Hi, I've got the next project for you. Our survey customers map land and patrol pipelines and power lines, and small electric drones run out of battery too soon. They want a fixed-wing canard drone with a petrol engine pushing at the tail. The usual load is about 1 kg of mapping camera and computer, and with that it should fly 8 hours at about 85 km/h. It must also take 5 kg, 2.5 kg in each of two bays, for 3 hours if you can. The camera looks straight down; its base is 100 x 74 mm, its lens 58 mm across, and it has two M4 holes 84 mm apart.

Crews have no runway. They already own a catapult that throws up to 29 kg at 22 m/s. Its shuttle carries three T-heads, 8 x 13 mm on 6 mm stems, one in front and two side by side behind. You can choose where they stand, and their arms fold away as the aircraft leaves. Each rear head pushes with up to 1,800 N, and the front one can pull down with 400 N. The drone has to come down in a clearing 60 m across with the camera unharmed, even if the engine or the main electronics have died. It must take 4 g gusts and stand in the summer sun. Keep the span under 4.5 m. Taken apart, it must fit a van with 2.3 m of load length and go together on site with hand tools.

We'll build 30 a year, and I want each under 25,000 euros to make, without the camera. We're a small prototype shop. We can't mould laminated hulls, and there's no money for steel moulds.

The designer's answer:

**What 29 kg has to cover**

The catapult caps take-off at 29 kg, so payload and fuel share what the airframe leaves. I budget 22.8 kg dry with the camera kit, which leaves 6.2 kg of petrol, or 8.4 litres.

Four cases size the structure:
- Launch: 2 x 1,800 N / 29 kg = 124 m/s², or 12.7 g.
- Gusts: 4 g.
- Canopy opening: about 6 g, or 29 x 9.81 x 6 = 1.7 kN.
- Full speed: 9,000 rpm x 0.305 m of propeller pitch = 46 m/s.

**Wing and foreplane**

The wing has about 1.25 m² and the foreplane 0.19 m². At 22 m/s they need a mean lift coefficient of 285 N / (296 Pa x 1.44 m²) = 0.67, below a stall near 1.2. The foreplane's own, higher value is still to be worked out. The foreplane sits at 6° to the wing's chord, so it stalls first and the nose drops.

A one-piece wing would be 4 m long and miss the van. I split it at the fuselage: two panels slide onto a 35 x 31 mm carbon tube. At 4 g the root moment is about 390 N m, and 390,000 / 1,619 mm³ gives 240 N/mm² in the tube. Outboard of the sleeve, two 15 x 3 mm carbon caps take over. They carry 254 N m across 40 mm, about 140 N/mm².

The fins stand on the wing tips, where the sweep gives them a lever arm. A tail on booms would add two long pieces and straddle the propeller.

**Balance with changing loads**

The tank lies at the wing, its middle 24 mm ahead of the estimated balance point at y 1,216. Burning all the fuel moves that point by 6 to 7 mm. A tank at the tail would need trimming all through the flight.

Payload is the larger problem, because both bays are well forward. I use the battery as ballast. Its two 0.56 kg packs fit a box at y 275 or one at y 1,566, so each pack moved aft shifts 0.72 kg m.

**Coming down in a clearing**

A belly landing over 15 m trees, at a glide of 12:1, uses 180 m before touchdown. That is far too much for a 60 m clearing, so the aircraft comes down under a parachute. A 90-litre cushion, filled by a 48 W blower, protects the belly.

The bridle's legs stand at y 1,172 and 1,310, astride the balance point. The front leg's ring sits in a steel claw whose finger is concentric with its pivot, so the opening pull, taken as 1,800 N, doesn't turn it. The 6 mm pivot sees 1,800 / (2 x 28.3) = 32 N/mm². Two aluminium ribs take the load round the wing's sleeve.

A hinged hatch would stay up in the way of the lines. This one is unlatched, thrown up by a spring, swings 30° out of open seats and flies off, tied to the pilot chute. A separate trigger unit with its own battery can open it when the main supply is dead. It then runs the blower too, over a lead of its own, as the cushion would otherwise stay flat. At 48 W / 11.1 V = 4.3 A, two minutes of blowing take 0.14 of its 0.45 Ah.

**Engine and propeller**

A 40 cm³ four-stroke gives 2.8 kW, or 3.1 N m at 8,600 rpm. Cruise at a lift-to-drag ratio of 12 takes 23.7 N x 23.6 m/s = 560 W, about 0.9 kW at the shaft. Direct drive to a 432 mm propeller keeps tip speed near 200 m/s, so it needs no reduction gear. The crankshaft's own bearings take the 90 N thrust.

A 250 W starter-generator has its rotor on the hub. At 80 A it gives 1.6 N m, and 1.6 turns of run-up store 16 J to pass a compression. The propeller reaches 58 mm below the belly, so it is parked level before landing.

Four rubber mounts hold the cradle to a 6 mm plywood firewall with an aluminium shield. Side scoops, two shrouds and a baffle send the air through the cylinder's fins.

**Seven equal servos**

One sealed servo type, 1.1 N m rated and 3.2 N m peak, does every job. I take a hinge-moment coefficient of 0.3.

| Axis | Need |
|---|---|
| Elevon at 46 m/s | 0.3 x 1,285 Pa x 0.053 m² x 0.06 m = 1.2 N m; 0.3 in cruise |
| Elevator at 46 m/s | 0.33 N m |
| Hatch latch | friction 0.3 x 50 N x 34 mm = 0.5 N m |
| Canopy release | friction 0.3 x 285 N x (13 + 3) mm = 1.4 N m |

The elevon passes the rated torque only close to full speed, the release only while it opens. The throttle uses the same servo to keep one spare.

**Skins without a laminating shop**

Laminated hulls are ruled out by the shop, and injection moulds by the money. Vacuum-formed sheet needs only cheap tools at 30 a year. It asks for open shapes, so the fuselage parts down its centreline and its back and belly fall away by 2°. The shells are 1.7 mm PET, because petrol can reach them and would craze polycarbonate. The covers that stay dry, the fins and the foreplane are polycarbonate.

Plain sheet is too soft in torsion for the long wing. Polycarbonate 1.2 mm thick has a shear stiffness of about 1 kN/mm; 0.2 mm of carbon cloth at 45° has about 6. So the wing's 1 mm ASA face gets a hand-laid carbon ply, 3 mm foam between the ribs and a light glass ply. The carbon also restrains growth in the sun. It costs labour, so I use it only on the wing.

Fuselage frames, wing ribs and trays are laser-cut plywood, 3 mm, or 6 mm where loads enter. Tabs locate the floors. The cowl, ducts, brackets and battery boxes are sintered PA12, which needs no tools. Launch sockets, hub and release block are machined aluminium. The tank is rotationally moulded HDPE; its waist is drawn 1 mm clear of the wing frames, a gap that must grow by the tank's swelling in petrol, and its rear wall bears on a frame against 6.2 kg x 124 m/s² = 770 N.

**Meeting the catapult**

Hooked slots in three aluminium sockets let the T-heads hold the aircraft down and then leave aft. Each rear socket is bonded and bolted to a 6 mm keel. On the two M5 bolts alone, bearing is 1,800 / (2 x 5 x 6) = 30 N/mm².

**Wires, petrol and access**

Leads follow both side walls through holes in the frames, with one plug at each wing root. Fuel hoses have 3 mm bore, and the vent loops above the tank. The floor, frames and keels that spilt petrol would run over are to be varnished with two-part polyurethane, all but their glued faces; that isn't in the model yet. The bay has drains.

Frames, floors and tank are joined first, then the shells close over them. Wings, foreplane and fins are built apart. Power unit, payload, cushion and parachute go in last. On site, thumb screws under the parachute hatch lock the wings, and hex keys do the rest. A panel under the parachute opens onto the tank closure, generator controller and aft battery.

**Check against the brief**

- Span under 4.5 m: met, 4.01 m over the leaning fins.
- Van, 2.3 m: met; the fuselage is 2.00 m and a wing panel 1.89 m with its pins.
- Hand tools: met, with thumb screws and hex keys.
- Payload, 2 x 2.5 kg: each tray is 136 x 120 mm; the payloads' sizes are to be asked of the buyer. The mass stays within 29 kg only by giving up fuel. Balance missed, and to be tested after the change: the full load stays nose-heavy even with both packs aft. The nose bay must move aft, towards the balance point; how far is to be worked out, and the frames round it must make room.
- 8 hours with camera: to be tested. My weight estimate is nearer 24.4 kg than 22.8, leaving 4.6 kg of fuel. At about 0.46 kg/h that is 10 hours.
- 3 hours with 5 kg: missed. Only 0.6 kg of fuel is left, little more than an hour. Wing, fuselage and fittings must together shed at least 3 x 0.46 - 0.6 = 0.8 kg, plus a reserve, and their strength be checked again.
- 85 km/h: power is ample, about 0.9 kW of 2.8; to be tested.
- Catapult heads: they fit, with slots of 9 mm for the 8 mm heads, openings of 14 mm for their 13 mm width and 6.4 mm for the 6 mm stems. The full push and the 400 N pull are to be tested.
- Launch at 22 m/s: to be tested, above all with 5 kg, when the foreplane works hardest.
- Camera mounting: met, with screw holes 84 mm apart and a 62 mm hole for the 58 mm lens. Whether the 54 mm window ring clips the view is to be worked out.
- 4 g and summer sun: tube and caps hold on paper, at 240 and 140 N/mm² against some 600 for carbon laid mainly lengthwise, which the order must ask for; the bonded wing is to be load-tested warm, as are the PET shells, which soften near 70 °C.
- Landing in 60 m, camera unharmed, with dead engine or electronics: to be tested, once drift and impact are worked out from the canopy's sink rate. With the main supply dead the trigger unit opens the parachute and runs the blower, but the propeller isn't parked then, and it may strike the ground: it must fold, or get a brake, fed by the trigger unit, that stops it level. The release servo is dead too, so wind can drag the aircraft; it needs both power and its signal from the trigger unit.
- 25,000 euros: not costed, which must be done before release. Formed sheet, plywood, tool-free sintering and one servo type serve it; the hand-laid lining works against it.

One more limit: without payload, or with the camera kit and a pack left aft, the aircraft is tail-heavy and must not fly. With both packs in front it needs at least 0.4 kg m of payload ahead of y 1,225; the camera kit gives 0.42 x 0.45 + 0.55 x 0.81 = 0.63. With less aboard, a steel block of 100 x 74 x 13.5 mm takes the computer's place on the nose tray, on the same two M4 screws. It weighs 0.78 kg, gives the same 0.63 kg m and comes with each aircraft.

Two 4 mm holes in the lower face of each wing root, at y 1,200 and 1,224, show the black carbon behind. They mark the balance for 1.1 and 0.4 kg m: at 29 kg, 16 mm ahead of y 1,216 and 8 mm behind it. Before each launch the crew pulls the safety plug and lifts the aircraft there: at the front marks its tail must sink, at the rear ones its nose. These limits are estimates, which the first flights are to confirm.

The model that follows carries the camera kit, so the steel block isn't drawn in it. Other changes aren't drawn yet either. The nose bay further aft and the lighter wing, fuselage and fittings hold up only the 5 kg load. The wider gap at the tank's waist, the varnish, the folding or braked propeller and the release servo's second supply are needed with every load.

design.py (build123d, millimetres) builds the pieces and their assembly, and ends with product, the parts list, where each made piece names the folder of its shop programs. Its other words: bodies: what moves as one, the first standing still; joins: how the copies of a body hold; joints: a tree, each at 0 in the pose drawn; stops: copies that meet at the end of a range; loops: pins that close a linkage; followers: pushed along until they touch; springs: their two ends; cables: drawn only; order: each copy with the way it comes from, and how far; show: about six seconds of the product at work; stands: false if it is held, hung or bolted down; yearly: how many are made in a year; spec: the ratings, loads, sizes and flows of such a product; drives: what moves each axis; tools: tool points with their payload; balances: it walks, flies, swims or balances. Part 1 of 5:

FILE: design.py
"""Canard survey drone with a petrol pusher engine. +x is port, y runs aft from the nose, z up from the belly."""

import functools
import math
from collections import namedtuple

from build123d import *


CUT = Mode.SUBTRACT
BOND = 0.1  # glue line
RIM = 0.09  # what each of two formed halves gives up to the glue line between them
SEAM = 0.5  # gap round hatches and covers
THIN, THICK = 3, 6
INSERT_M3, CLINCH_M4, PILOT = 4, 5.4, 2.6  # holes for heat-set inserts, clinch nuts and 3.5 tapping screws

# Fuselage. Rows: y, half width, bottom, top, lower corner, upper corner.
BODY = [(0, 3, 83, 89, 2.5, 2.5), (3, 12, 74, 98, 10, 10), (12, 24, 63, 110, 20, 20), (35, 40, 48, 130, 31, 35), (80, 62, 28, 160, 43, 53),
        (140, 81, 11, 190, 50, 66), (210, 94, 2, 214, 53, 72), (300, 101, 0, 227, 54, 67), (380, 101, 0, 229, 54, 60), (450, 101, 0, 229, 54, 58),
        (870, 101, 0, 229, 54, 58), (940, 101, 0, 230, 54, 46), (1000, 101, 0, 237, 54, 20), (1070, 101, 0, 258, 54, 7), (1140, 101, 0, 275, 54, 5),
        (1215, 101, 0, 282, 54, 5), (1330, 101, 0, 275, 54, 5), (1450, 101, 0, 259, 54, 5), (1500, 101, 0, 257, 54, 8), (1580, 101, 0, 266, 54, 45),
        (1665, 101, 0, 274, 54, 66), (1700, 101, 0, 274, 54, 66)]
COWL = [(1665, 101, 0, 274, 54, 66), (1690, 101, 0, 274, 54, 66), (1740, 100, 1, 273, 55, 70), (1800, 96, 8, 267, 58, 76), (1860, 88, 26, 255, 62, 76),
        (1910, 74, 60, 238, 62, 66), (1945, 56, 98, 216, 50, 52), (1960, 44, 114, 202, 39, 39)]
HALF_WIDTH = 101
DRAFT = 2  # back and belly fall away from the seam
SHELL = 1.7
INSIDE = HALF_WIDTH - SHELL - BOND
NOSE_Y, COWL_Y, COWL_WALL = 12, 1665, 1.8
SCOOP_Z, SCOOP_R, SCOOP_DEPTH, DISH_LENGTH, SCOOP_LENGTH = 112, 65, 20, 120, 190
DISH_X = HALF_WIDTH - SCOOP_DEPTH + SCOOP_R
SILL = 56  # top edge of the belly panels
CAMERA_BAY, CUSHION_BAY = (550, 875), (960, 1440)
NOSE_BAY, NOSE_BAY_X, NOSE_LEDGES, NOSE_SCREW = (226, 495), 70, (338, 495), (34, 232)
CHUTE_BAY, CHUTE_BAY_X = (1129, 1640), 78
LEDGE_LAP, LEDGE_WIDTH, LEDGE_RIB, PANEL_SCREW_X = 12, 14, 4, 46
BLOWER_Y, BLOWER_Z, BLOWER_HOLE = 878, 130, 52
MASTER_AT, CHARGE_AT, SAFETY_AT, FILLER_AT = (602, 128), (660, 128), (760, 128), (1505, 96)  # y, z on the port side
VENT_AT, DRAINS, DRAIN_D = (41, 1642), [(20, 1461), (20, 1562)], 6  # x, y on the belly, clear of the scoops
FINGER_HOLE, MAGNET = (1412, 18), (8, 3)  # in the cushion's cover
TAPE, TAPED = (24, 0.4), [(1, 80, 220), (1, 227, 518), (1, 525, 910), (1, 920, CHUTE_BAY[0] - 2), (-1, 80, 220), (-1, 1478, 1657)]  # inside the back's (1) or belly's seam

# Frames (y of the front face), floors and longerons
NOSE_FRAME, BAY_FRAME, LAUNCH_FRAME, FRONT_WING_FRAME, REAR_WING_FRAME, CHUTE_FRAME, TAIL_FRAME = 222, 520, 912, 1226, 1282, 1389, 1470
FIREWALL = COWL_Y - THICK
FLOOR_Z, DECK_Z, CHUTE_FLOOR_Z, FRAME_TOP = 64, 209, 121, 265  # top faces
PANEL_Y, PANEL_X, PANEL_SCREWS = (CHUTE_FRAME + THICK + SEAM, 1638), 75, [(x, y) for x in (67, -67) for y in (1404, 1630)]  # in the parachute's floor
SERVICE_X, SERVICE_END, KEY_WAY, CONTROLLER_WAY = 54, 1633, (-70, 1416), (-88, 1546)  # the opening under that panel, and its two bays to starboard
FLOOR_TAB, THIN_SLOT = 40, 4.2  # a thin tab lies on one wall of its slot in a frame, and glue fills the rest
LONGERON, LONGERON_Y, LONGERON_Z = (3, 10), (420, 1560), (FLOOR_Z, 160)
LOW_WAY, LAUNCH_WAY, HIGH_WAY = (79, 46), (45, 208), (48, 220)  # x, z of the cable holes under the floor and over the tank
WAY_D, PLUG_WAY_D, WIDE_WAY_D = 14, 20, 22  # the second passes an XT60 plug
ROOT_PLATE = [(1110, DECK_Z), (1470, DECK_Z), (1470, 248), (1400, 256), (1300, 269), (1258, 272.5), (1200, 273), (1150, 268), (1110, 260)]
PIN_PLATE = [(1367, 215), (1400, 215), (1400, 256), (1367, 260)]

# Catapult fittings, for three T-heads 8 x 13 on stems of 6
LAUNCH_BLOCK, LAUNCH_BOLTS = (16, 56, 27), [(10, 20.5), (48, 13)]  # y, z from its lower front edge
LAUNCH_SEAT, LAUNCH_SLOT, LAUNCH_LIP, LAUNCH_RAMP, LAUNCH_STEM = (12, 9.5), 9, 19, (23, 47), 6.4
LAUNCH_WINDOW = (7, (6, 49))  # in the skin: half width, limits in y
REAR_SOCKET, FRONT_SOCKET = (39, 1478, 3.5), (0, 891, 2.1)
KEEL_Z, KEEL_TAB, FRONT_KEEL_Z = (2.9, 31, 42), (12, 26), (2.3, 44)

# Fuel system
TANK, TANK_R, TANK_EDGE, TANK_WALL = (176, 394, 140), 22, 8, 3  # 8.4 litres
TANK_END = CHUTE_FRAME
TANK_Y = TANK_END - TANK[1]
WAISTS, WAIST = [(1095, 1115), (FRONT_WING_FRAME - 1, REAR_WING_FRAME + THICK + 1)], 4  # stiffen the walls; the wing frames stand in the second
STRAP_Y, STRAP_WIDTH = (1060, 1150), 20
CLOSURE_Z, NECK_D, NECK, NECK_ROOT, CLOSURE_LID, CLOSURE_PLUG, CLOSURE_DEPTH, CLOSURE_SCREW_Z, NIPPLE_PCD = 94, 42, 18, 1.5, 3, 37, 14, -4.5, 13
RING_GROOVE, CLUNK_Y = (-12, -9.3), 1300  # for an O-ring 33 x 2
NECK_CLAMP, NECK_CLAMP_Z, CLAMP_EAR = (7, 0.6), -11, (9, 4)  # band and ear of a stepless ear clamp
VENT_LOOP_X, VENT_LOOP_Y, VENT_LOOP_Z = 86, (1452, 1532), 225
FILTER_AT, GROMMET_AT = (45, 78), [(-48, 70), (56, 50)]  # x, z on the firewall

# Bays
RAIL_X, CAMERA_RAIL_X, RAIL_Z = 52, 72, FLOOR_Z + LONGERON[1]
DAMPER, DAMPER_X, DAMPER_PITCH, TRAY_FROM_FRAME = 15, 60, 100, 105
PAYLOAD_TRAY, PAYLOAD_Z = (136, 120), RAIL_Z - DAMPER
CAMERA_Y, CAMERA, CAMERA_SCREW_X, LENS_D, WINDOW_D = 775, (100, 74, 42.5), 42, 58, 56
COMPUTER, DATA_PORTS, DATA_PORT_Z = (100, 80, 45), (-24, 24), 24  # keyed sockets in the camera and the computer
# The battery's two packs trim the aircraft. By the payload's moment ahead of y 1225: from 0.4 to 1.1 kg m both are in front, to 1.8 kg m one goes aft, and beyond that both
BATTERY, BATTERY_PITCH, BATTERY_PLUG_Z, BATTERY_PLUG = (54, 70, 82), 56, 68, (16, 14, 8)  # one pack
BATTERY_Y, AFT_BATTERY_Y, BATTERY_Z, BATTERY_SCREW_X, BOX_WALL, BOX_PLAY = 275, 1566, 50, 61, 1.6, 0.6  # the boxes' middles in y; the front box's underside
AVIONICS_TRAY, AVIONICS_Y, AVIONICS_DAMPER = (96, 270), 703, (36, 123)
AVIONICS_Z = LONGERON_Z[1] - THICK - DAMPER
UNITS = {"Satellite receiver": (20, 168), "Radio modem": (0, -82), "Autopilot": (0, 72), "Cellular modem": (0, -22)}  # on the tray
CASES = {"Satellite receiver": (44, 50, 16), "Radio modem": (40, 56, 16), "Autopilot": (46, 60, 22), "Cellular modem": (40, 56, 16), "Generator controller": (46, 54, 60), "Ignition unit": (44, 54, 30)}
UNIT_SCREWS, GLASS_D, GLASS_Z = 36, 60, 5
BOARD, BOARD_Y, BOARD_HOLES, STANDOFF = (96, 116, 1.6), -51, (86, 106), 8  # hangs under the tray, and faces the camera bay's opening
SOCKET_X, SOCKET_PITCH = 42, 16
SOCKET_ROWS = [("nose payload", "camera"), ("port elevator", "starboard elevator"), ("throttle", "starboard elevon"), ("port elevon", "latch"), ("release", "blower"), ("ignition", "starter")]
SOCKETS = {"battery": (-14, -50), "generator": (14, -50), "autopilot": (0, 52), "safety": (-31, 52), "radio": (-12, 20), "cellular": (12, 20),  # on the board
           **{name: (x, (k - 2.5) * SOCKET_PITCH) for k, row in enumerate(SOCKET_ROWS) for name, x in zip(row, (-SOCKET_X, SOCKET_X))}}
CONTROLLER_AT, IGNITION_AT = (-62, 88), (0, 62)  # x, z behind the tail frame, and on the engine's side of the firewall
DUCT_X, DUCT_Z, DUCT_D, DUCT_END, PLENUM = -41, 38, 32, 983, (33.6, 68, 141)
BLOWER_D, BLOWER_BORE, BLOWER_ENDS, SADDLE, SADDLE_SCREW, SADDLE_SLIT, SADDLE_EAR = 54, 50.6, (5, 43), 26, 33.5, 1, 4
CUSHION_Y, CUSHION = 975, (140, 439, 47)
CHUTE_Y, CHUTE = 1397, (150, 228, 118)
TRIGGER_AT, TRIGGER, TRIGGER_EAR, TRIGGER_PITCH, TRIGGER_PORTS = (-48, 1352), (28, 54, 28), (54, 14, 3), 41, ((5, 7), (-5, 7), (0, 15))  # on the recovery deck; x, z of its sockets for the board, the latch and the blower

# Aerofoils. Poles: share of the chord, of the thickness and of the camber. Rows: span, leading edge, chord, thickness.
POLES = [(0, 0, 0), (0, 0.29, 0), (0.1, 0.57, 0.6), (0.3, 0.63, 1.5), (0.6, 0.47, 1.25), (1, 0, 0)]
EDGE = 0.6  # half of the trailing edge
SKIN = 1.2
# The wing's skin is a sandwich. Its formed face takes a lining of cloth and foam sheet, which are bought by the metre, cut to templates, laid in by hand and cured under vacuum.
FACE, PLY_RIM, FOAM, FOAM_FROM, FOAM_MARGIN = 1, 1.5, 3, 0.07, 4  # face and carbon ply are SKIN thick together; the foam stops short of the nose, ribs, spar and webs
Foil = namedtuple("Foil", "rows camber")

# Wing, from the leading edge of its root
GASKET, WING_Y, WING_Z, PANEL = 1, 1073, 245, 1858
GASKET_FOAM = 1.5  # squeezed by a third when the sleeves butt
WING = Foil([(0, 0, 422, 0.12), (PANEL, 540, 207, 0.12)], 0.015)
SPAR_AT, CAP = 0.3, (15, 3)
RIBS = [(0, THICK), (150, THICK), (324, THICK), (600, THIN), (894, THIN), (1230, THIN), (1510, THIN), (1783, THIN), (PANEL - THICK, THICK)]
JOINER_AT, JOINER_D, JOINER_WALL, JOINER_LENGTH, SLEEVE_D, SLEEVE_LENGTH = (185, 5), 35, 2, 863, 37, 330
PLUG_AT, PLUG, LOCK_AT, PIN_AT, PIN_D = (245, 5), (22, 9), (278, 4), (312, 3), 10
PIN_END = sum(RIBS[1]) + 2  # the incidence pin is bonded in the first two ribs
BALANCE_MARKS, BALANCE_MARK = (1200, 1224), (12, 4)  # y on the aircraft; distance from the root, and diameter
ELEVON_SPAN, ELEVON_CHORD, ELEVON_THICK, ELEVON_Z, ELEVON_GAP, COVE = (897, 1783), 60, 16, 2.4, 2, 1.6
HINGES, HINGE_D, HINGE_LENGTH = (60, 290, 560, 835), 4.9, 22  # along the hinge line
HORN_AT, HORN_TAB, HORN = 450, (8, 30), 3
SERVO_HATCH, SERVO_HATCH_X, SERVO_HATCH_Z, COVER_FLOOR = ((46, 105.5), (-62, 16)), (54, 98), (-56, 10), 1.6  # in the linkage's frame
FIN_PINS, FIN_PIN_D, FIN_PIN, FIN_SCREW_Y, FIN_PIN_Z, FIN_SCREW_SEAT = (572, 655), 6, 94, 625, 2.5, 17

# Fin, from the leading edge of its root
ELBOW_R, FIN_LEAN, FIN_Y, FIN_HEIGHT, SPIGOT = 28, 1.2, 564, 485, 20
FIN = Foil([(0, 0, 192, 0.115), (170, 67, 177, 0.11), (360, 146, 155, 0.1), (415, 173, 142, 0.095), (450, 203, 122, 0.085), (473, 243, 88, 0.075), (FIN_HEIGHT, 288, 46, 0.07)], 0)
FIN_RIB, FIN_SPAR_AT, FIN_SPAR_END = 230, 0.33, 400

# Foreplane, from the middle of its trailing edge
FOREPLANE_Y, FOREPLANE_Z, INCIDENCE, FORE_ROOT, FORE_BLOCK, FORE_TIP = 412, 187, 6, 50, 100, 525
FOREPLANE = Foil([(FORE_ROOT, -183, 183, 0.13), (FORE_TIP, -150, 150, 0.125)], 0.02)
FORE_CAP = Foil([FOREPLANE.rows[-1], (548, -147, 147, 0.12), (562, -137, 137, 0.11), (574, -112, 112, 0.1), (582, -70, 70, 0.09), (586, -26, 26, 0.08)], 0.02)
TUBE_AT, TUBE_D, TUBE_BORE, TUBE_END, FORE_PEG = (-118, 3.2), 16, 13, 305, (-155, 2)
FORE_SOCKET, FORE_SOCKET_LEAD_IN = 16, 0.25  # in the rib, for the tube's end
FORE_LOCK_X, FORE_BOSS = 116, 24  # the lock screw goes up into the tube, outside the fuselage
ELEVATOR_SPAN, ELEVATOR_CHORD, ELEVATOR_THICK, ELEVATOR_Z, ELEVATOR_COVE = (103, 523), 45, 12, 2.3, 6
ROD_D, ROD_SQUARE, ROD_SOCKET, ROD_PIN_AT, ELEVATOR_LINK_X = 6, 4.5, 40, 20, 47.3
JOURNAL_D, JOURNAL, BUSH_D, LEVER, LEVER_HUB, LEVER_SQUARE, LEAD_IN, CRADLE_WALL = 10, 12, 12, 6, 7, ROD_SQUARE + 0.05, 0.6, 6
CROSS_RIB_Z, CROSS_RIB, CROSS_FLANGE = (150, 186), 2.5, 14  # of the cradle, under the tube

# Standard servo (40 x 20 case, 25-tooth spline) and its parallel linkage
SERVO_CASE, SERVO_AXIS, SERVO_UP, SERVO_DOWN, SERVO_EARS, SERVO_EAR, SERVO_HOLES = (40.4, 20), 10.1, 10, 26.7, 54.5, 2.5, (49.5, 10)
ARM, ARM_TOP, BALL, LINK, PUSH_ROD, ROD_END, LUG = 22, 16.6, 6, 66, 40, 21, 8

# Parachute hatch and canopy release
HATCH_HINGE, HINGE_X, HATCH_OPEN, HATCH_PRESS, HATCH_AWAY, HATCH_WALL = (1646, 269.5), 32, 30, 0.15, 300, 1.4  # swung up so far, the hatch is free and leaves
HEEL_D, HEEL_X, TRUNNION_X, HEEL_TAIL, HEEL_PLAY = 6, 22, 28, 8, 0.2
TONGUE_X, TONGUE, TONGUE_R, TONGUE_LAP = 10, 4, 15, 4
HATCH_RIB_X, HATCH_RIB, LANYARD_X, EYE_Z = (72, 76), 9, 35, 248
HATCH_WEB_X, HATCH_FLOOR, CELL_VENT, LATCH_BAY_END = (20, 22), 1.2, 4, 1208
SKIRT, SKIRT_Y = 16, REAR_WING_FRAME + 10
KICKER_AT, KICKER, KICKER_HEAD, KICKER_GUIDE, KICKER_STROKE = (-19, 1168, 271), (6, 50), (10, 4.5), 12, 20
KICKER_WIRE, KICKER_COIL, KICKER_FITTED = 0.8, 8.5, KICKER[1] - KICKER_GUIDE - KICKER_STROKE
LATCH_AT, LATCH_TURN, HOOK, HOOK_REACH = (-34, 1198, 249), 70, 2, 34
CATCH_Y, CATCH_TOP = LATCH_AT[1] - HOOK_REACH - 2, LATCH_AT[2] + ARM_TOP - 0.05
RELEASE_Y, RELEASE_Z, ANCHOR_AT, ANCHOR_D = 1172, 251, (1310, 226), 10  # the bridle's two legs stand astride the centre of gravity, so that the aircraft comes down level
RELEASE_SET, RELEASE_TURN, CLAW, CHEEK, CLAW_ROOM = 45, 60, 5, 5, 12
RELEASE_BOLT_Y, RELEASE_BOLT_Z, RIB_NOSE, RIB_TAIL, RIB_TOP = 1217, (227, 252), (220, 259), 246, 275
BRACKET_FOOT, FOOT_SCREWS = 4, [(x, z) for x in (69, -69) for z in (236, 257)]
RING_AT, RING_WIRE, RING, RING_LEAN, DRIVE_SPACER, CLAW_PIVOT = 10, 5, (22.4, 18), 60, 12, 6
CHEEK_X, CHEEK_END, CHEEK_Z = CLAW / 2 + 0.2 + CHEEK, 9, 14

THRUST_Z, PROP_Y, PROP_HUB, PROP_ANGLE, PROP_PITCH = 158, 1980, 14, 44, 305
DRIVE_PINS, DRIVE_PIN, DRIVE_PIN_SEAT = [(0, 11.5), (0, -11.5)], (3, 12), 7
DRIVE_PIN_HOLE = DRIVE_PIN[0] - 0.02  # press fit
BLADE = [(10, 22, 12), (45, 32, 8), (85, 42, 6), (125, 43, 5), (165, 35, 3.5), (195, 23, 2.5), (210, 13, 1.6), (216, 4, 1)]  # radius, chord, thickness
SHIELD, ISOLATOR, ISOLATOR_AT, CRADLE_PLATE = 0.5, 20, (55, 50), 6
BEAM_Y = COWL_Y + SHIELD + ISOLATOR + CRADLE_PLATE
BEAM_X, BEAM_END, BEAM_WIDTH, BEAM_HEIGHT, BEAM_BOLT_Z = 36, 1848, 14, (28, 12), (6, 22)
CYLINDER_Y, ENGINE_BOLT_Y, ENGINE_LUG, ENGINE_NOSE, SHAFT_D = 1805, 12, 6, 1895, 12
THROTTLE_AT, THROTTLE_RANGE, BRACKET_BOLTS = (22, 1745, 138), 75, [(-14, 32), (-14, 54)]
BAFFLE, BAFFLE_SLOT, BAFFLE_GAP, SEAL, SEAL_LAP = 2, 22, 4, 1, 7
SHROUD_X, SHROUD_Z, SHROUD_HEIGHT, SHROUD_AHEAD, SHROUD_FLANGE, SHROUD_PITCH, SHROUD_NUT, SHROUD = 32, 90, 110, 15, 19, 80, 11.5, 1
PHASE_WAY, PHASE_Z, PHASE_ANGLE, PHASE_HOLE, PHASE_WALL, LEAD_R = (-45, 203), 11.5, -135, 12, 5.3, 30.5  # x, z on the baffle; on the generator's housing
SILENCER_AT, SILENCER, TAILPIPE_END = (71, -68), (36, 84), (140, -88)  # y, z from the crankshaft under the cylinder
STATOR_D, STATOR_AT, STACK, ROTOR_BORE, HOUSING_D, HOUSING, HOUSING_FLOOR, HOUSING_PCD, ENGINE_PILOT = 70, 24, 18, 40, 76, 48, 4, 42, 30
HUB_Y, KEY, KEY_AT, KEYWAY = ENGINE_NOSE + 2, (4, 32), 42, 1.8
TAPER_LENGTH, TAPER_D = 20, 16  # 1 in 5 down to the shaft
HUB = PROP_Y - PROP_HUB / 2 - HUB_Y
COWL_SCREW_Y, COWL_SCREW_Z = 1676, 186


# Places

def aim(origin, z_dir, x_dir=None):
    return Location(Plane(origin, x_dir, z_dir))


def across(place, keep="xz"):
    """The same place on the starboard side. Two of the piece's axes are mirrored with it; the third turns round."""
    plane = Plane(place)
    origin, x_dir, z_dir = (Vector(-v.X, v.Y, v.Z) for v in (plane.origin, plane.x_dir, plane.z_dir))
    return aim(origin, z_dir if "z" in keep else -z_dir, x_dir if "x" in keep else -x_dir)


def both(*places, keep="xz"):
    return [*places, *(across(place, keep) for place in places)]


def polar(radius, degrees):
    return radius * math.cos(math.radians(degrees)), radius * math.sin(math.radians(degrees))


def between(rows, at):
    """The row at that station, on curves that pass through the given rows and never overshoot them."""
    rates = [[(v - u) / (b[0] - a[0]) for u, v in zip(a, b)] for a, b in zip(rows, rows[1:])]
    slopes = [rates[0], *([2 * p * q / (p + q) if p * q > 0 else 0 for p, q in zip(a, b)] for a, b in zip(rates, rates[1:])), rates[-1]]
    k = max([0] + [i for i in range(len(rows) - 1) if rows[i][0] <= at])
    h = rows[k + 1][0] - rows[k][0]
    t = (at - rows[k][0]) / h
    return [(1 + 2 * t) * (1 - t) ** 2 * a + t * (1 - t) ** 2 * h * p + t * t * (3 - 2 * t) * b + t * t * (t - 1) * h * q
            for a, b, p, q in zip(rows[k], rows[k + 1], slopes[k], slopes[k + 1])]


def steps(start, end, step):
    count = max(round((end - start) / step), 1)
    return [start + (end - start) * k / count for k in range(count + 1)]


# Features that the builder at work takes up

def slab(xs, ys, zs, mode=Mode.ADD, at=Location()):
    """A block between those limits."""
    with Locations(at * Pos(sum(xs) / 2, sum(ys) / 2, sum(zs) / 2)):
        Box(*(abs(b - a) for a, b in (xs, ys, zs)), mode=mode)


def peg(d, zs, mode=Mode.ADD, at=Location()):
    """A round boss or hole along z of that place."""
    with Locations(at * Pos(0, 0, sum(zs) / 2)):
        Cylinder(d / 2, abs(zs[1] - zs[0]), mode=mode)


def window(xs, ys, radius=0, mode=CUT):
    """A rectangle of a sketch between those limits."""
    with Locations((sum(xs) / 2, sum(ys) / 2)):
        sizes = abs(xs[1] - xs[0]), abs(ys[1] - ys[0])
        RectangleRounded(*sizes, radius, mode=mode) if radius else Rectangle(*sizes, mode=mode)


def holes(d, *centres):
    with Locations(*centres):
        Circle(d / 2, mode=CUT)


def pair(x, y):
    return (x, y), (-x, y)


def about(middle, size):
    return middle - size / 2, middle + size / 2


def turned(*corners):
    """A round piece along z from its half section (radius, z)."""
    with BuildPart() as piece:
        with BuildSketch(Plane.XZ):
            Polygon(*corners, align=None)
        revolve(axis=Axis.Z)
    return piece.part


def mirrored(port, plane=Plane.YZ):
    with BuildPart() as piece:
        add(port)
        mirror(about=plane, mode=Mode.REPLACE)
    return piece.part


# The fuselage's lines

def station(rows, y, wall=0):
    """The row at y, that far inside the skin."""
    _, half, low, high, lower, upper = between(rows, y)
    ahead, behind = between(rows, y - 0.5), between(rows, y + 0.5)
    side, belly, back = (wall * math.hypot(1, behind[k] - ahead[k]) for k in (1, 2, 3))
    return y, half - side, low + belly, high - back, max(lower - side, 1), max(upper - side, 1)


def corner_point(row, up, degrees):
    """A point on the upper (up = 1) or lower (-1) port corner, that many degrees round from plumb."""
    y, half, low, high, lower, upper = row
    radius, draft = upper if up > 0 else lower, math.radians(DRAFT)
    rise, out = polar(radius, degrees)
    return Vector(half - radius + out, y, (high if up > 0 else low) + up * (rise - radius / math.cos(draft) - (half - radius) * math.tan(draft)))


def section_of(row, past=0, whole=False):
    """The port half of a section, carried past the seam; or the whole section."""
    fall = past * math.tan(math.radians(DRAFT))
    keel, ridge = Vector(-past, row[0], row[2] - fall), Vector(-past, row[0], row[3] + fall)
    lower, upper = [corner_point(row, -1, a) for a in (DRAFT, 45, 90)], [corner_point(row, 1, a) for a in (90, 45, DRAFT)]
    port = [Edge.make_line(keel, lower[0]), Edge.make_three_point_arc(*lower), Edge.make_line(lower[2], upper[0]), Edge.make_three_point_arc(*upper), Edge.make_line(upper[2], ridge)]
    return Wire(port + ([edge.mirror(Plane.YZ) for edge in port[::-1]] if whole else [Edge.make_line(ridge, keel)]))


@functools.cache
def half_body(wall=0, past=0):
    return Solid.make_loft([section_of(station(BODY, y, wall), past) for y in [7, 12, 19, 28, 40, 56, 76, *steps(100, 1700, 25)]])


def hull(rows, ys, wall=0):
    return Solid.make_loft([section_of(station(rows, y, wall), whole=True) for y in ys])


def spheroid(x, length, grow=0):
    """The body of a scoop, or of the dish ahead of it."""
    with BuildPart() as body:
        with BuildSketch(Plane.XY.offset(SCOOP_Z)):
            with Locations((x, COWL_Y)):
                Ellipse(SCOOP_R + grow, length + grow)
            split(bisect_by=Plane.YZ.offset(x), keep=Keep.TOP if x > 60 else Keep.BOTTOM)
        revolve(axis=Axis((x, 0, SCOOP_Z), (0, 1, 0)))
    return body.part


def frame_outline(y, thickness, rows=BODY, wall=SHELL + BOND):
    """What fits inside the skin at both faces of a frame, laid in XY."""
    front, rear = station(rows, y, wall), station(rows, y + thickness, wall)
    least = [0, *(pick(a, b) for pick, a, b in zip((min, max, min, max, max), front[1:], rear[1:]))]
    return Plane.XZ.to_local_coords(Face(section_of(least, whole=True)))


def frame_at(y, thickness):
    return aim((0, y + thickness / 2, 0), (0, -1, 0), (1, 0, 0))


def belly_at(x, y):
    """On the outside of the flat belly, z outward."""
    return Pos(0, y, 0) * Rot(0, 180 - math.copysign(DRAFT, x), 0) * Pos(-x, 0, 0)


def side_at(y, z, x=HALF_WIDTH):
    """On the port side, z outward."""
    return aim((x, y, z), (1, 0, 0), (0, 1, 0))


# The flying surfaces' lines: x along the span, y aft, z across the thickness

def foil_poles(foil, span, side):
    _, lead, chord, thick = between(foil.rows, span)
    return [(lead + u * chord, chord * (side * thick * a + foil.camber * b) + side * EDGE * u) for u, a, b in POLES]


def foil_point(foil, span, side, t, wall=0):
    """y and z at t (0 to 1) along the upper (side = 1) or lower (-1) face, that far inside it."""
    points = foil_poles(foil, span, side)
    while len(points) > 2:
        points = [(a[0] + t * (b[0] - a[0]), a[1] + t * (b[1] - a[1])) for a, b in zip(points, points[1:])]
    (y, z), (dy, dz) = points[0], (points[1][0] - points[0][0], points[1][1] - points[0][1])
    inward = side * wall / math.hypot(dy, dz)
    return y + t * dy + inward * dz, z + t * dz - inward * dy


def crossing(function, high=1):
    """Where a rising function passes zero."""
    low = 0
    for _ in range(24):
        middle = (low + high) / 2
        low, high = (middle, high) if function(middle) < 0 else (low, middle)
    return low


def foil_t(foil, span, side, y, wall=0):
    return crossing(lambda t: foil_point(foil, span, side, t, wall)[0] - y)


def foil_z(foil, span, side, y, wall=SKIN + BOND):
    return foil_point(foil, span, side, foil_t(foil, span, side, y, wall), wall)[1]


def chord_at(foil, span, share):
    _, lead, chord, _ = between(foil.rows, span)
    return lead + share * chord


def foil_edge(foil, span, side, wall=0, end=None, x=None, blunt=0.15):
    """One face of a section from the nose to y = end."""
    x = span if x is None else x
    if not wall and end is None:
        return Edge.make_bezier(*((x, y, z) for y, z in foil_poles(foil, span, side)))
    first = crossing(lambda t: side * foil_point(foil, span, side, t, wall)[1] - blunt, 0.4) if wall > 0 else 0
    last = 1 if end is None else foil_t(foil, span, side, end, wall)
    points = [Vector(x, *foil_point(foil, span, side, first + (last - first) * (k / 20) ** 1.5, wall)) for k in range(21)]
    return Edge.make_spline(points, parameters=[(k / 20) ** 1.5 for k in range(21)])


def half_foil(foil, spans, side, wall=0, past=0, ahead=0):
    """The body on one side of the chord plane, carried past it. A room follows the sections that lie a little ahead."""
    wires = []
    for span in spans:
        face = foil_edge(foil, span + ahead, side, wall, x=span)
        nose, tail = face @ 0, face @ 1
        corners = [tail, Vector(span, tail.Y + past / 5, -side * past), *[Vector(span, nose.Y - past / 5, -side * past)] * bool(past), nose]
        wires.append(Wire([face, *(Edge.make_line(a, b) for a, b in zip(corners, corners[1:]))]))
    return Solid.make_loft(wires, ruled=len(spans) == 2)


def foil_section(foil, span, wall=0, end=None, blunt=1):
    upper, lower = (foil_edge(foil, span, side, wall, end, blunt=blunt) for side in (1, -1))
    return Wire([upper, Edge.make_line(upper @ 1, lower @ 1), lower, *([Edge.make_line(lower @ 0, upper @ 0)] if wall else [])])


def whole_foil(foil, spans, wall=0, end=None):
    return Solid.make_loft([foil_section(foil, span, wall, end) for span in spans], ruled=len(spans) == 2)


def rib_outline(foil, span, thickness, end):
    """What fits between the skins at both faces of a rib, laid in XY."""
    start = chord_at(foil, span + thickness, 0.02) + SKIN
    ys = [start + (end - start) * (k / 16) ** 1.7 for k in range(17)]
    upper, lower = (Edge.make_spline([Vector(y, side * min(side * foil_z(foil, s, side, y) for s in (span, span + thickness))) for y in ys]) for side in (1, -1))
    return Face(Wire([upper, Edge.make_line(upper @ 1, lower @ 1), lower, Edge.make_line(lower @ 0, upper @ 0)]))


def web_outline(foil, line, length, thickness):
    """What fits between the skins along x of the place line, at both faces of a web, laid in XY."""
    def height(u, side):
        faces = [(line * Pos(u, 0, z)).position for z in about(0, thickness)]
        return u, side * min(side * foil_z(foil, p.X, side, p.Y) for p in faces)
    us = steps(0, length, min(100, length / 6))
    return Face(Wire.make_polygon([height(u, -1) for u in us] + [height(u, 1) for u in us[::-1]]))


def web_line(start, end):
    """The place of an upright web from one point of the plan to another."""
    way = Vector(*end) - Vector(*start)
    return aim(start, way.cross(Vector(0, 0, 1)), way)


def toward_root(y, z, x=0):
    return aim((x, y, z), (-1, 0, 0), (0, 1, 0))


def rib_at(span, thickness):
    return Location(Plane.YZ.offset(span + thickness / 2))


def along_span(y, z, x=0):
    return aim((x, y, z), (1, 0, 0), (0, 1, 0))


WING_AT = Pos(HALF_WIDTH + GASKET, WING_Y, WING_Z)
FIN_AT = Pos(PANEL, FIN_Y, ELBOW_R) * Rot(0, FIN_LEAN - 90, 0) * Pos(0, 0, -ELBOW_R)  # on the wing
FIN_SPANS = [*steps(0, 400, 40), 425, 445, 460, 470, 477, 482, FIN_HEIGHT]
TRAILING_SWEEP = math.degrees(math.atan2(chord_at(WING, PANEL, 1) - chord_at(WING, 0, 1), PANEL))
SLANT = 1 / math.cos(math.radians(TRAILING_SWEEP))
HINGE_LINE = Pos(ELEVON_SPAN[0], chord_at(WING, ELEVON_SPAN[0], 1) - ELEVON_CHORD * SLANT, ELEVON_Z) * Rot(0, 0, TRAILING_SWEEP)  # on the wing
ELEVON_AT = HINGE_LINE * Rot(-math.degrees(ELEVON_Z / ELEVON_CHORD), 0, 0)
ELEVON_LINK = HINGE_LINE * aim((HORN_AT, 0, 0), (1, 0, 0), (0, -1, 0))
FOREPLANE_AT = Pos(0, FOREPLANE_Y, FOREPLANE_Z) * Rot(-INCIDENCE, 0, 0)
ELEVATOR_AT = FOREPLANE_AT * Pos(0, -ELEVATOR_CHORD, ELEVATOR_Z) * Rot(-math.degrees(ELEVATOR_Z / ELEVATOR_CHORD), 0, 0)
FORE_SKIN_END = -ELEVATOR_CHORD - ELEVATOR_COVE
ELEVATOR_LINK = ELEVATOR_AT * along_span(0, 0, ELEVATOR_LINK_X)
LEVER_X = ELEVATOR_LINK_X - BALL / 2
LEVER_SCREW_AT = ELEVATOR_AT * Pos(LEVER_X - LEVER / 2, 0, ROD_SQUARE / 2 + 5)
FORE_LOCK_AT = Pos(FORE_LOCK_X, TUBE_AT[0], min(foil_z(FOREPLANE, FORE_LOCK_X, -1, y, 0) for y in about(TUBE_AT[0], 7))) * Rot(180, 0, 0)
THROTTLE_LINK = aim(THROTTLE_AT, (1, 0, 0), (0, 0, 1))
SERVO_AXIS_ON_LINK = Pos(LINK, 0, -ARM_TOP - BALL / 2)
SERVO_ON_LINK = SERVO_AXIS_ON_LINK * Rot(0, 0, 180)
LATCH_SERVO = Pos(*LATCH_AT)
KICKER_SEAT = Pos(*KICKER_AT) * Pos(0, 0, -KICKER_HEAD[1] - KICKER_FITTED)
RELEASE_AT = Pos(0, RELEASE_Y, RELEASE_Z) * Rot(0, 0, 180)
RELEASE_SERVO = RELEASE_AT * aim((-CLAW / 2 - DRIVE_SPACER - ARM_TOP, 0, 0), (1, 0, 0), (0, -1, 0))
HATCH_AT = Pos(0, *HATCH_HINGE)
HATCH_FREE = HATCH_AT * Rot(-HATCH_OPEN, 0, 0)  # the hatch leaves along z of this place
SERVO_SCREWS = [Pos(SERVO_AXIS - SERVO_CASE[0] / 2 + x, y, SERVO_EAR) for x in about(0, SERVO_HOLES[0]) for y in about(0, SERVO_HOLES[1])]


def on_crank(y):
    """On the thrust line, z aft and x along the blade."""
    return Pos(0, y, THRUST_Z) * Rot(0, -PROP_ANGLE, 0) * Rot(-90, 0, 0)


def facing_aft(x, y, z):
    return aim((x, y, z), (0, 1, 0), (1, 0, 0))


def facing_forward(x, y, z):
    return aim((x, y, z), (0, -1, 0), (1, 0, 0))


def facing_down(x, y, z):
    return aim((x, y, z), (0, 0, -1), (1, 0, 0))


def cowl_screws():
    """On the outside of the cowl, z outward and y aft: three to port, three to starboard."""
    row = station(COWL, COWL_SCREW_Y)
    port = [Pos(corner_point(row, 1, 45)) * Rot(0, 45, 0), Pos(HALF_WIDTH, COWL_SCREW_Y, COWL_SCREW_Z) * Rot(0, 90, 0), Pos(corner_point(row, -1, 45)) * Rot(0, 135, 0)]
    return both(*port, keep="yz")


# Fuselage skin

def foreplane_slot():
    """Where the foreplane's root and torque rod pass through the shoulder, in YZ."""
    upper, lower = (foil_edge(FOREPLANE, FORE_ROOT, side, -0.7, -ELEVATOR_CHORD, x=0) for side in (1, -1))
    end = Edge.make_three_point_arc(upper @ 1, (0, -ELEVATOR_CHORD + 7, ELEVATOR_Z), lower @ 1)
    return FOREPLANE_AT * Face(Wire([upper, end, lower]))


def wing_holes(mode=CUT):
    """Holes for the sleeve, the plug, the lock screw and the incidence pin, in a sketch of y and z on the fuselage."""
    with Locations((WING_Y, WING_Z)):
        for centre, d in ((JOINER_AT, SLEEVE_D + 2 * BOND), (LOCK_AT, 5.5), (PIN_AT, PIN_D + 0.2)):
            with Locations(centre):
                Circle(d / 2, mode=mode)
        with Locations(PLUG_AT):
            RectangleRounded(PLUG[0] + 2 * BOND, PLUG[1] + 2 * BOND, 2.1, mode=mode)


def side_openings(port):
    with BuildSketch() as openings:
        wing_holes(Mode.ADD)
        for centre, d in [(MASTER_AT, 20.2), (CHARGE_AT, 12.2), (SAFETY_AT, 12.2), (FILLER_AT, 12.2)] if port else [((BLOWER_Y, BLOWER_Z), BLOWER_HOLE)]:
            with Locations(centre):
                Circle(d / 2)
    return openings.sketch


def seam_notches():
    """Openings that are cut from the seam: their depth in x, their limits in y, and whether they lie in the back."""
    return [(NOSE_BAY_X, NOSE_BAY, False), (CHUTE_BAY_X, CHUTE_BAY, True), (HINGE_X, (CHUTE_BAY[1] - 20, FIREWALL), True),
            (LAUNCH_WINDOW[0], tuple(FRONT_SOCKET[1] + y for y in LAUNCH_WINDOW[1]), False)]


def launch_window():
    """Under the port rear socket, in XY."""
    with BuildSketch() as opening:
        window(about(REAR_SOCKET[0], 2 * LAUNCH_WINDOW[0]), [REAR_SOCKET[1] + y for y in LAUNCH_WINDOW[1]], 3.5, Mode.ADD)
    return opening.sketch


def shell_holes():
    """On the port side's outside, with their diameters: the drains of the fuel bay, and the hole for the key of the elevator's set screw"""
    return [*((belly_at(*centre), DRAIN_D) for centre in DRAINS), (LEVER_SCREW_AT * Pos(0, 0, 30), 4)]


@functools.cache
def bare_shell():
    with BuildPart() as shell:
        add(half_body())
        add(spheroid(DISH_X, DISH_LENGTH), mode=CUT)
        add(half_body(SHELL, 2) - spheroid(DISH_X, DISH_LENGTH, SHELL), mode=CUT)
        slab((RIM, 110), (NOSE_Y, COWL_Y), (-5, 300), Mode.INTERSECT)
        for bay in (CAMERA_BAY, CUSHION_BAY):
            slab((-5, 110), bay, (-5, SILL), CUT)
        for depth, ys, on_top in seam_notches():
            slab((-5, depth), ys, (230, 300) if on_top else (-5, 30), CUT)
        extrude(foreplane_slot(), amount=110, dir=(1, 0, 0), mode=CUT)
        extrude(launch_window(), amount=10, mode=CUT)
        for place, d in shell_holes():
            peg(d, (-8, 4), CUT, place)
    return shell.part


def make_port_shell():
    with BuildPart() as shell:
        add(bare_shell())
        extrude(Plane.YZ.offset(INSIDE - 1) * side_openings(True), amount=5, dir=(1, 0, 0), mode=CUT)
        peg(6.2, (-4, 1), CUT, belly_at(*VENT_AT))
    return shell.part


def make_starboard_shell():
    with BuildPart() as shell:
        add(bare_shell())
        extrude(Plane.YZ.offset(INSIDE - 1) * side_openings(False), amount=5, dir=(1, 0, 0), mode=CUT)
        mirror(about=Plane.YZ, mode=Mode.REPLACE)
    return shell.part


def make_seam_tape(up, start, end):
    """Laps both shells between two frames."""
    half, fall = TAPE[0] / 2, math.tan(math.radians(DRAFT))
    sections = []
    for y in steps(start, end, 10):
        outer, inner = ([(x, y, station(BODY, y, wall)[3 if up > 0 else 2] - up * abs(x) * fall) for x in (-half, 0, half)] for wall in (SHELL + BOND, SHELL + BOND + TAPE[1]))
        sections.append(Wire.make_polygon(outer + inner[::-1]))
    return Solid.make_loft(sections)


def make_nose_tip():
    with BuildPart() as tip:
        add(hull(BODY, [0, 0.5, 1.5, 3, 5, 8, NOSE_Y - BOND]))
        add(hull(BODY, [NOSE_Y - 2, NOSE_Y + 3, NOSE_Y + 8, NOSE_Y + 14], SHELL + 2 * BOND))  # bonding spigot
        add(hull(BODY, [NOSE_Y, NOSE_Y + 5, NOSE_Y + 10, NOSE_Y + 15], SHELL + 2.2), mode=CUT)
        peg(4.1, (-1, 20), CUT, facing_aft(0, 0, sum(BODY[0][2:4]) / 2))  # pitot tube
    return tip.part


def belly_strip(outer, inner, ys, top):
    """A length of the belly's section between two depths under the outside."""
    with BuildPart() as strip:
        with BuildSketch(Plane.XZ.offset(-ys[1])):
            add(frame_outline(BAY_FRAME, 0, wall=outer))
            add(frame_outline(BAY_FRAME, 0, wall=inner), mode=CUT)
            window((-110, 110), (top, 300))
        extrude(amount=ys[1] - ys[0])
    return strip.part


def panel_screws(bay):
    return [belly_at(x, y) for y in (bay[0] + LEDGE_WIDTH / 2, bay[1] - LEDGE_WIDTH / 2) for x in (PANEL_SCREW_X, -PANEL_SCREW_X)]


def make_camera_panel():
    with BuildPart() as panel:
        add(belly_strip(0, SHELL, (CAMERA_BAY[0] + SEAM, CAMERA_BAY[1] - SEAM), SILL - SEAM))
        peg(WINDOW_D, (-1, 10), CUT, Pos(0, CAMERA_Y))
        for place in panel_screws(CAMERA_BAY):
            peg(3.4, (-3, 1), CUT, place)
    return panel.part


def make_cushion_cover():
    with BuildPart() as cover:
        add(belly_strip(0, SHELL, (CUSHION_BAY[0] + SEAM, CUSHION_BAY[1] - SEAM), SILL - SEAM))
        peg(FINGER_HOLE[1], (-1, 5), CUT, Pos(0, FINGER_HOLE[0]))
    return cover.part


def nose_screws():
    """The two at the front of the nose cover, where the belly begins to rise."""
    x, y = NOSE_SCREW
    ahead, low, behind = (station(BODY, y + step)[2] for step in (-0.5, 0, 0.5))
    return both(Pos(0, y, low) * Rot(math.degrees(behind - ahead), 0, 0) * belly_at(x, 0))


@functools.cache
def front_body(wall=0):
    return hull(BODY, steps(175, 525, 25), wall)


def make_nose_cover():
    with BuildPart() as cover:
        add(front_body())
        slab(about(0, 2 * (NOSE_BAY_X - SEAM)), (NOSE_BAY[0] + SEAM, NOSE_BAY[1] - SEAM), (-1, 30), Mode.INTERSECT)
        add(front_body(SHELL), mode=CUT)
        for place in panel_screws(NOSE_LEDGES) + nose_screws():
            peg(3.4, (-3, 1), CUT, place)
    return cover.part


def ledge(boss, *bores):
    """Laps under the shell at -y and carries a belly panel at +y."""
    with BuildPart() as piece:
        add(belly_strip(SHELL + BOND, SHELL + 2.5, (-LEDGE_LAP, LEDGE_WIDTH), SILL - 4))
        with BuildSketch(Plane.XZ.offset(LEDGE_LAP - LEDGE_RIB)):  # rib for belly landings
            add(frame_outline(BAY_FRAME, 0, wall=SHELL + 1))
            port = [(63, 20), (76, 29), (97, SILL - 6), (110, SILL - 6), (110, 300)]
            Polygon(*port, *((-x, z) for x, z in port[::-1]), align=None, mode=CUT)
        extrude(amount=LEDGE_RIB)
        for place in panel_screws((0, 0))[:2]:
            peg(boss, (-SHELL - 1, -SHELL - 8), at=place)
            for d, depth in bores:
                peg(d, (0, -SHELL - depth), CUT, place)
    return piece.part


def make_screw_ledge():
    return ledge(INSERT_M3 + 4.5, (INSERT_M3, 9))


def make_magnet_ledge():
    """Its magnets sit on a floor; the cover's magnets have room all round."""
    d, height = MAGNET
    return ledge(d + 6, (d + 2.6, height), (d + 0.2, 2 * height + BOND))


def make_window_bezel():
    with BuildPart() as bezel:
        peg(WINDOW_D + 16, (0, 8))
        add(belly_strip(SHELL + BOND, 20, (-50, 50), SILL), mode=Mode.INTERSECT)
        peg(WINDOW_D - 2, (0, 8), CUT)
        peg(GLASS_D + 0.4, (GLASS_Z, 8), CUT)  # seat of the glass
    return bezel.part


@functools.cache
def back_body(wall=0):
    return hull(BODY, steps(1100, 1675, 25), wall)


def make_parachute_hatch():
    with BuildPart() as hatch:
        add(back_body())
        slab(about(0, 2 * (CHUTE_BAY_X - SEAM)), (CHUTE_BAY[0] + 1, CHUTE_BAY[1] - 1), (230, 300), Mode.INTERSECT)
        add(back_body(HATCH_WALL), mode=CUT)
    return hatch.part


def under_hatch(depth=0):
    """What lies that far under the hatch's glue line."""
    return Pos(0, 0, -depth) * back_body(HATCH_WALL + 1.5 * BOND)


def hatch_layer(plan, depth):
    """That plan, from the hatch's inside down to that depth."""
    with BuildPart() as layer:
        extrude(Plane.XY.offset(225) * plan, amount=70)
        add(under_hatch(depth), mode=CUT)
    return layer.part


def hatch_frame(ys, cells, openings=(), pads=()):
    """A tray that follows the hatch's inside, with deep skirts behind the wing frames. Bonded on, its vented cells are closed boxes, which keep the hatch from bowing and twisting."""
    inner, outer = HATCH_RIB_X
    with BuildSketch() as plan:
        window((-outer, outer), ys, mode=Mode.ADD)
        for opening in openings:
            window(*opening)
        for pad in pads:
            window(*pad, mode=Mode.ADD)
        holes(CELL_VENT, *((sum(xs) / 2, end - 2 * CELL_VENT) for xs, (_, end) in cells))
    with BuildSketch() as skirts:
        for hand in (1, -1):
            window((hand * inner, hand * outer), (max(ys[0], SKIRT_Y), ys[1]), mode=Mode.ADD)
    with BuildSketch() as pockets:
        for cell in cells:
            window(*cell, 3, Mode.ADD)
    tray, sides, rooms = hatch_layer(plan.sketch, HATCH_RIB), hatch_layer(skirts.sketch, SKIRT), hatch_layer(pockets.sketch, HATCH_RIB - HATCH_FLOOR)
    with BuildPart() as frame:
        add([tray, sides])
        add(rooms, mode=CUT)
        add(under_hatch(), mode=Mode.INTERSECT)
    return frame.part


PORT_CELL, MIDDLE_CELL, STARBOARD_CELL = (HATCH_WEB_X[1], HATCH_RIB_X[0]), (-HATCH_WEB_X[0], HATCH_WEB_X[0]), (-HATCH_RIB_X[0], -HATCH_WEB_X[1])

def make_catch_frame():
    """Stiffens the front of the hatch, and carries its catch and the kicker's pad. It is open over the latch, the release and the bridle."""
    y, outer, front, end = HATCH_HINGE[0], HATCH_RIB_X[1], CHUTE_BAY[0] + 3, CHUTE_FRAME - 4
    first, last = front + HATCH_RIB, end - 4
    shape = hatch_frame((front, end - BOND), [(PORT_CELL, (first, last)), (STARBOARD_CELL, (LATCH_BAY_END + 2, last))],
                        [(MIDDLE_CELL, (first, last)), ((STARBOARD_CELL[0], 0), (first, LATCH_BAY_END))], [((LATCH_AT[0] - 7, KICKER_AT[0] + 8), (front, CATCH_Y - 1))])
    servo, sleeve = RELEASE_SERVO.position, along_span(WING_Y + JOINER_AT[0], WING_Z + JOINER_AT[1])
    with BuildPart() as arch:  # the cells' floors rise over the sleeve
        for xs in (PORT_CELL, STARBOARD_CELL):
            peg(SLEEVE_D + 4 + 2 * HATCH_FLOOR, xs, at=sleeve)
        add(under_hatch(HATCH_RIB), mode=CUT)
    with BuildPart() as frame:
        add([shape, arch.part])
        peg(SLEEVE_D + 4, (-outer - 1, outer + 1), CUT, sleeve)
        slab((servo.X - 5, servo.X + LUG + 2), (front - 1, front + HATCH_RIB + 1), (servo.Z, servo.Z + SERVO_CASE[1] / 2 + 3), CUT)  # over the release's servo
        slab(about(LATCH_AT[0], 12), (CATCH_Y - 12, CATCH_Y), (CATCH_TOP - 4, CATCH_TOP + 4))
        slab(about(LATCH_AT[0], 12), (CATCH_Y, CATCH_Y + 9), (CATCH_TOP - 4, CATCH_TOP))
        slab((LATCH_AT[0] + 6, KICKER_AT[0] + 7), (CATCH_Y - 4, KICKER_AT[1] + 6), (KICKER_AT[2], KICKER_AT[2] + 3.5))
        overtravel = (y - FRONT_WING_FRAME) * math.tan(math.radians(HATCH_PRESS))  # pressed down by hand, the catch clears the hook
        for x, _ in pair(sum(HATCH_RIB_X) / 2, 0):
            slab(about(x, 4), (FRONT_WING_FRAME, FRONT_WING_FRAME + THICK), (FRAME_TOP + overtravel, FRAME_TOP + 8))
    return frame.part


def make_hatch_spine():
    """Stiffens the rear of the hatch. Its trunnions lie in open seats, and only its tongue holds them there: that rolls out from under the bracket's lip
    after 16 degrees, and the heel's tail then prises the hatch out. The lanyard of the pilot chute is tied to its eye."""
    y, r = HATCH_HINGE[0], HEEL_D / 2
    shape = hatch_frame((CHUTE_FRAME - 4, y - 7.5), [(xs, (CHUTE_FRAME, y - 20)) for xs in (PORT_CELL, MIDDLE_CELL, STARBOARD_CELL)])
    with BuildPart() as spine:
        add(shape)
        peg(HEEL_D, (-TRUNNION_X, TRUNNION_X), at=HATCH_AT * along_span(0, 0))
        slab((-HEEL_X, HEEL_X), (-10, 0), (-r - 1, 0), at=HATCH_AT)
        slab((-HEEL_X, HEEL_X), (-6, HEEL_TAIL), (0, r - 0.5), at=HATCH_AT)
        slab((-TONGUE_X, TONGUE_X), (-6 - TONGUE, -6), (-TONGUE_R, -r), at=HATCH_AT)
        slab((-TONGUE_X, TONGUE_X), (-6 - TONGUE, 0), (-TONGUE_R - TONGUE, -TONGUE_R), at=HATCH_AT)
        slab(about(LANYARD_X, 14), (CHUTE_FRAME - 4, CHUTE_FRAME + 1), (EYE_Z - 7, EYE_Z + 13))
        peg(5, (-5, 2), CUT, facing_aft(LANYARD_X, CHUTE_FRAME, EYE_Z))
    return spine.part


HINGE_SCREWS = [facing_aft(x, COWL_Y, HATCH_HINGE[1] - 14) for x in (-20, 20)]


def make_hinge_bracket():
    """Flush with the back, so that nothing stands in the parachute's way once the hatch has gone."""
    back, half, seat, lip = FIREWALL - HATCH_HINGE[0], HINGE_X - SEAM, HEEL_D / 2 + HEEL_PLAY, TONGUE_R - HEEL_PLAY
    free, heel, trunnions = HATCH_AT.inverse() * HATCH_FREE, about(0, 2 * (HEEL_X + HEEL_PLAY)), about(0, 2 * (TRUNNION_X + SEAM))
    with BuildPart() as bracket:
        slab((-half, half), (CHUTE_BAY[1] + SEAM - HATCH_HINGE[0], back), (-7, 6))
        slab((-half, half), (5, back), (-22, 0))
        add(HATCH_AT.inverse() * back_body(), mode=Mode.INTERSECT)
        slab(heel, (-10, 1), (-8, 6), CUT)
        slab(heel, (-10, seat), (-4.5, 15), CUT, free)
        slab(heel, (0, HEEL_TAIL + 0.7), (0, 15), CUT, free)  # the tail meets its floor
        peg(2 * seat, trunnions, CUT, along_span(0, 0))
        slab(trunnions, (-seat, seat), (0, 15), CUT, free)
        with BuildSketch(Plane.YZ):  # the lip, which holds the tongue down
            Polygon((-TONGUE_LAP, 0.6 - lip), (0, -lip), (6, -lip), (6, -8), (-TONGUE_LAP, -10), align=None)
        extrude(amount=TONGUE_X + 2, both=True)
        for place in HINGE_SCREWS:
            peg(PILOT, (-20, 0), CUT, HATCH_AT.inverse() * place)
    return bracket.part


def make_cowl():
    ys = [COWL_Y + SEAM, 1678, 1690, 1715, 1740, 1770, 1800, 1830, 1860, 1885, 1910, 1930, 1945, 1954]
    end, scoop_x = COWL[-1][0], HALF_WIDTH + SCOOP_DEPTH - SCOOP_R
    outer, inner = (spheroid(scoop_x, SCOOP_LENGTH, grow) & Pos(130, 0, 0) * Box(130 + 20 * -grow, 5000, 1000) for grow in (0, -COWL_WALL))
    with BuildPart() as cowl:
        add(hull(COWL, [*ys, end]))
        add([outer, outer.mirror(Plane.YZ)])
        add(hull(COWL, [COWL_Y - 2, *ys[1:], end - COWL_WALL], COWL_WALL), mode=CUT)
        add([inner, inner.mirror(Plane.YZ)], mode=CUT)
        slab((-150, 150), (0, COWL_Y + SEAM + BOND), (-5, 300), CUT)
        peg(56, (-10, 5), CUT, on_crank(end))
        with BuildSketch(Plane.XZ.offset(-1868)):  # outlet for the cooling air, round the tailpipe
            window((-62, 62), (52, 100), 18, Mode.ADD)
        extrude(amount=-100, mode=CUT)
        for place in cowl_screws():
            peg(3.4, (-3, 1), CUT, place)
    return cowl.part


TAB_PEG = Pos(0, COWL_Y - COWL_SCREW_Y, -COWL_WALL - 7) * Rot(90, 0, 0)


def make_cowl_tab():
    """Its origin is on the outside of the cowl."""
    with BuildPart() as tab:
        slab((-7, 7), (COWL_Y - COWL_SCREW_Y, 7), (-COWL_WALL - 11, 0))
        peg(100, (-20, 20), Mode.INTERSECT, Pos(0, 0, -COWL_WALL - 50.05) * Rot(90, 0, 0))
        peg(5, (0, 5), at=TAB_PEG)
        peg(INSERT_M3, (0, -COWL_WALL - 9), CUT)
    return tab.part


# Frames, floors and trays: flat in XY, about their middle plane

def longeron_notches(*heights):
    for z in heights:
        for xs in ((INSIDE - LONGERON[0] - BOND, 110), (-110, BOND + LONGERON[0] - INSIDE)):
            window(xs, (z - BOND, z + LONGERON[1] + BOND))


def tab_slot(xs, zs):
    window((xs[0] - BOND, xs[1] + BOND), (zs[0] - BOND, zs[1] + BOND))


def floor_slot(top):
    tab_slot(about(0, FLOOR_TAB), (top - THIN, top - THIN + THIN_SLOT))


def keel_x(socket, side):
    """A keel lies against that side of its socket."""
    return about(socket[0] + side * (LAUNCH_BLOCK[0] + THICK) / 2, THICK)


def keel_slots():
    inner, outer = keel_x(REAR_SOCKET, -1)
    for xs in ((inner, outer), (-outer, -inner)):
        tab_slot(xs, KEEL_TAB)


def make_nose_frame():
    with BuildPart() as frame:
        with BuildSketch():
            add(frame_outline(NOSE_FRAME, THIN))
            window((-22, 22), (30, 150), 20)
            holes(WAY_D, *pair(66, 140))
        extrude(amount=THIN / 2, both=True)
    return frame.part


def make_bay_frame():
    with BuildPart() as frame:
        with BuildSketch():
            add(frame_outline(BAY_FRAME, THIN))
            window((-72, 72), (26, 146), 26)
            holes(WIDE_WAY_D, *pair(66, 180))
            longeron_notches(*LONGERON_Z)
        extrude(amount=THIN / 2, both=True)
    return frame.part


def make_launch_frame():
    with BuildPart() as frame:
        with BuildSketch():
            add(frame_outline(LAUNCH_FRAME, THICK))
            window((-8, 76), (84, 186), 20)
            holes(PLUG_WAY_D, *pair(*LOW_WAY))
            holes(WAY_D, *pair(*LAUNCH_WAY))
            holes(DUCT_D + 2 * BOND, (DUCT_X, DUCT_Z))
            tab_slot(about(0, LAUNCH_BLOCK[0]), (-5, FRONT_SOCKET[2] + LAUNCH_BLOCK[2]))
            tab_slot(keel_x(FRONT_SOCKET, 1), (-5, FRONT_KEEL_Z[1]))
            floor_slot(FLOOR_Z)
            longeron_notches(*LONGERON_Z)
        extrude(amount=THICK / 2, both=True)
    return frame.part


def wing_frame_outline(y, top, slot):
    """Stands on the floor astride the tank's waist. The release ribs pass through it."""
    with BuildSketch() as outline:
        add(frame_outline(y, THICK))
        window((-110, 110), (-5, FLOOR_Z))
        window(about(0, TANK[0] - 2 * WAIST + 2), (0, FLOOR_Z + TANK[2] - WAIST + 1), TANK_R)
        for x, _ in pair(CHEEK_X + THIN_SLOT / 2, 0):
            tab_slot(about(x, THIN_SLOT), slot)
        for xs in ((INSIDE - THICK - BOND, 110), (-110, BOND + THICK - INSIDE)):
            window(xs, (DECK_Z, 300))
        window(about(0, 2 * CHUTE_BAY_X + 2), (top, 300))  # under the hatch
        holes(WIDE_WAY_D, *pair(*HIGH_WAY))
        longeron_notches(*LONGERON_Z)
    return outline.sketch


def make_front_wing_frame():
    with BuildPart() as frame:
        with BuildSketch():
            add(wing_frame_outline(FRONT_WING_FRAME, FRAME_TOP, RIB_NOSE))
            holes(5.5, *FOOT_SCREWS)
        extrude(amount=THICK / 2, both=True)
    return frame.part


def make_rear_wing_frame():
    with BuildPart() as frame:
        with BuildSketch():
            add(wing_frame_outline(REAR_WING_FRAME, FRAME_TOP - 4, (DECK_Z, RIB_TAIL)))
        extrude(amount=THICK / 2, both=True)
    return frame.part


def make_release_rib():
    """A lever for the parachute's pull: bolted to the release block, it lifts on the wing's sleeve, and its tail presses down on the chute frame."""
    nose, front, tail = RELEASE_BOLT_Y - 8, FRONT_WING_FRAME + THICK, CHUTE_FRAME + THICK
    with BuildPart() as rib:
        with BuildSketch():
            Polygon((nose, RIB_NOSE[0]), (front, RIB_NOSE[0]), (front, DECK_Z), (tail, DECK_Z), (tail, DECK_Z + 10), (REAR_WING_FRAME + THICK, RIB_TAIL), (REAR_WING_FRAME, RIB_TAIL),
                    (REAR_WING_FRAME, RIB_TOP), (front, RIB_TOP), (front, RIB_NOSE[1]), (nose, RIB_NOSE[1]), align=None)
            holes(SLEEVE_D + 2 * BOND, (WING_Y + JOINER_AT[0], WING_Z + JOINER_AT[1]))
            holes(5.2, ANCHOR_AT, *((RELEASE_BOLT_Y, z) for z in RELEASE_BOLT_Z))
        extrude(amount=THIN / 2, both=True)
    return rib.part


def make_chute_frame():
    with BuildPart() as frame:
        with BuildSketch():
            window((-INSIDE, INSIDE), (FLOOR_Z, DECK_Z), mode=Mode.ADD)
            window((-60, 60), (FLOOR_Z - 20, CHUTE_FLOOR_Z - THIN), 14)  # the tank's neck stands here
            longeron_notches(*LONGERON_Z)
        extrude(amount=THICK / 2, both=True)
    return frame.part


CONTROLLER_SCREWS, IGNITION_SCREWS = ([(x, z) for z in about(middle, UNIT_SCREWS)] for x, middle in (CONTROLLER_AT, IGNITION_AT))


def make_tail_frame():
    with BuildPart() as frame:
        with BuildSketch():
            add(frame_outline(TAIL_FRAME, THICK))
            window((-110, 110), (CHUTE_FLOOR_Z - THIN, 300))
            window((26, 72), (72, 106), 10)  # fuel lines
            holes(PLUG_WAY_D, *pair(*LOW_WAY))
            holes(3.4, *CONTROLLER_SCREWS)
            keel_slots()
            floor_slot(FLOOR_Z)
            longeron_notches(LONGERON_Z[0])
        extrude(amount=THICK / 2, both=True)
    return frame.part


ISOLATORS = [(x, THRUST_Z + z) for x in (ISOLATOR_AT[0], -ISOLATOR_AT[0]) for z in (-ISOLATOR_AT[1], ISOLATOR_AT[1])]
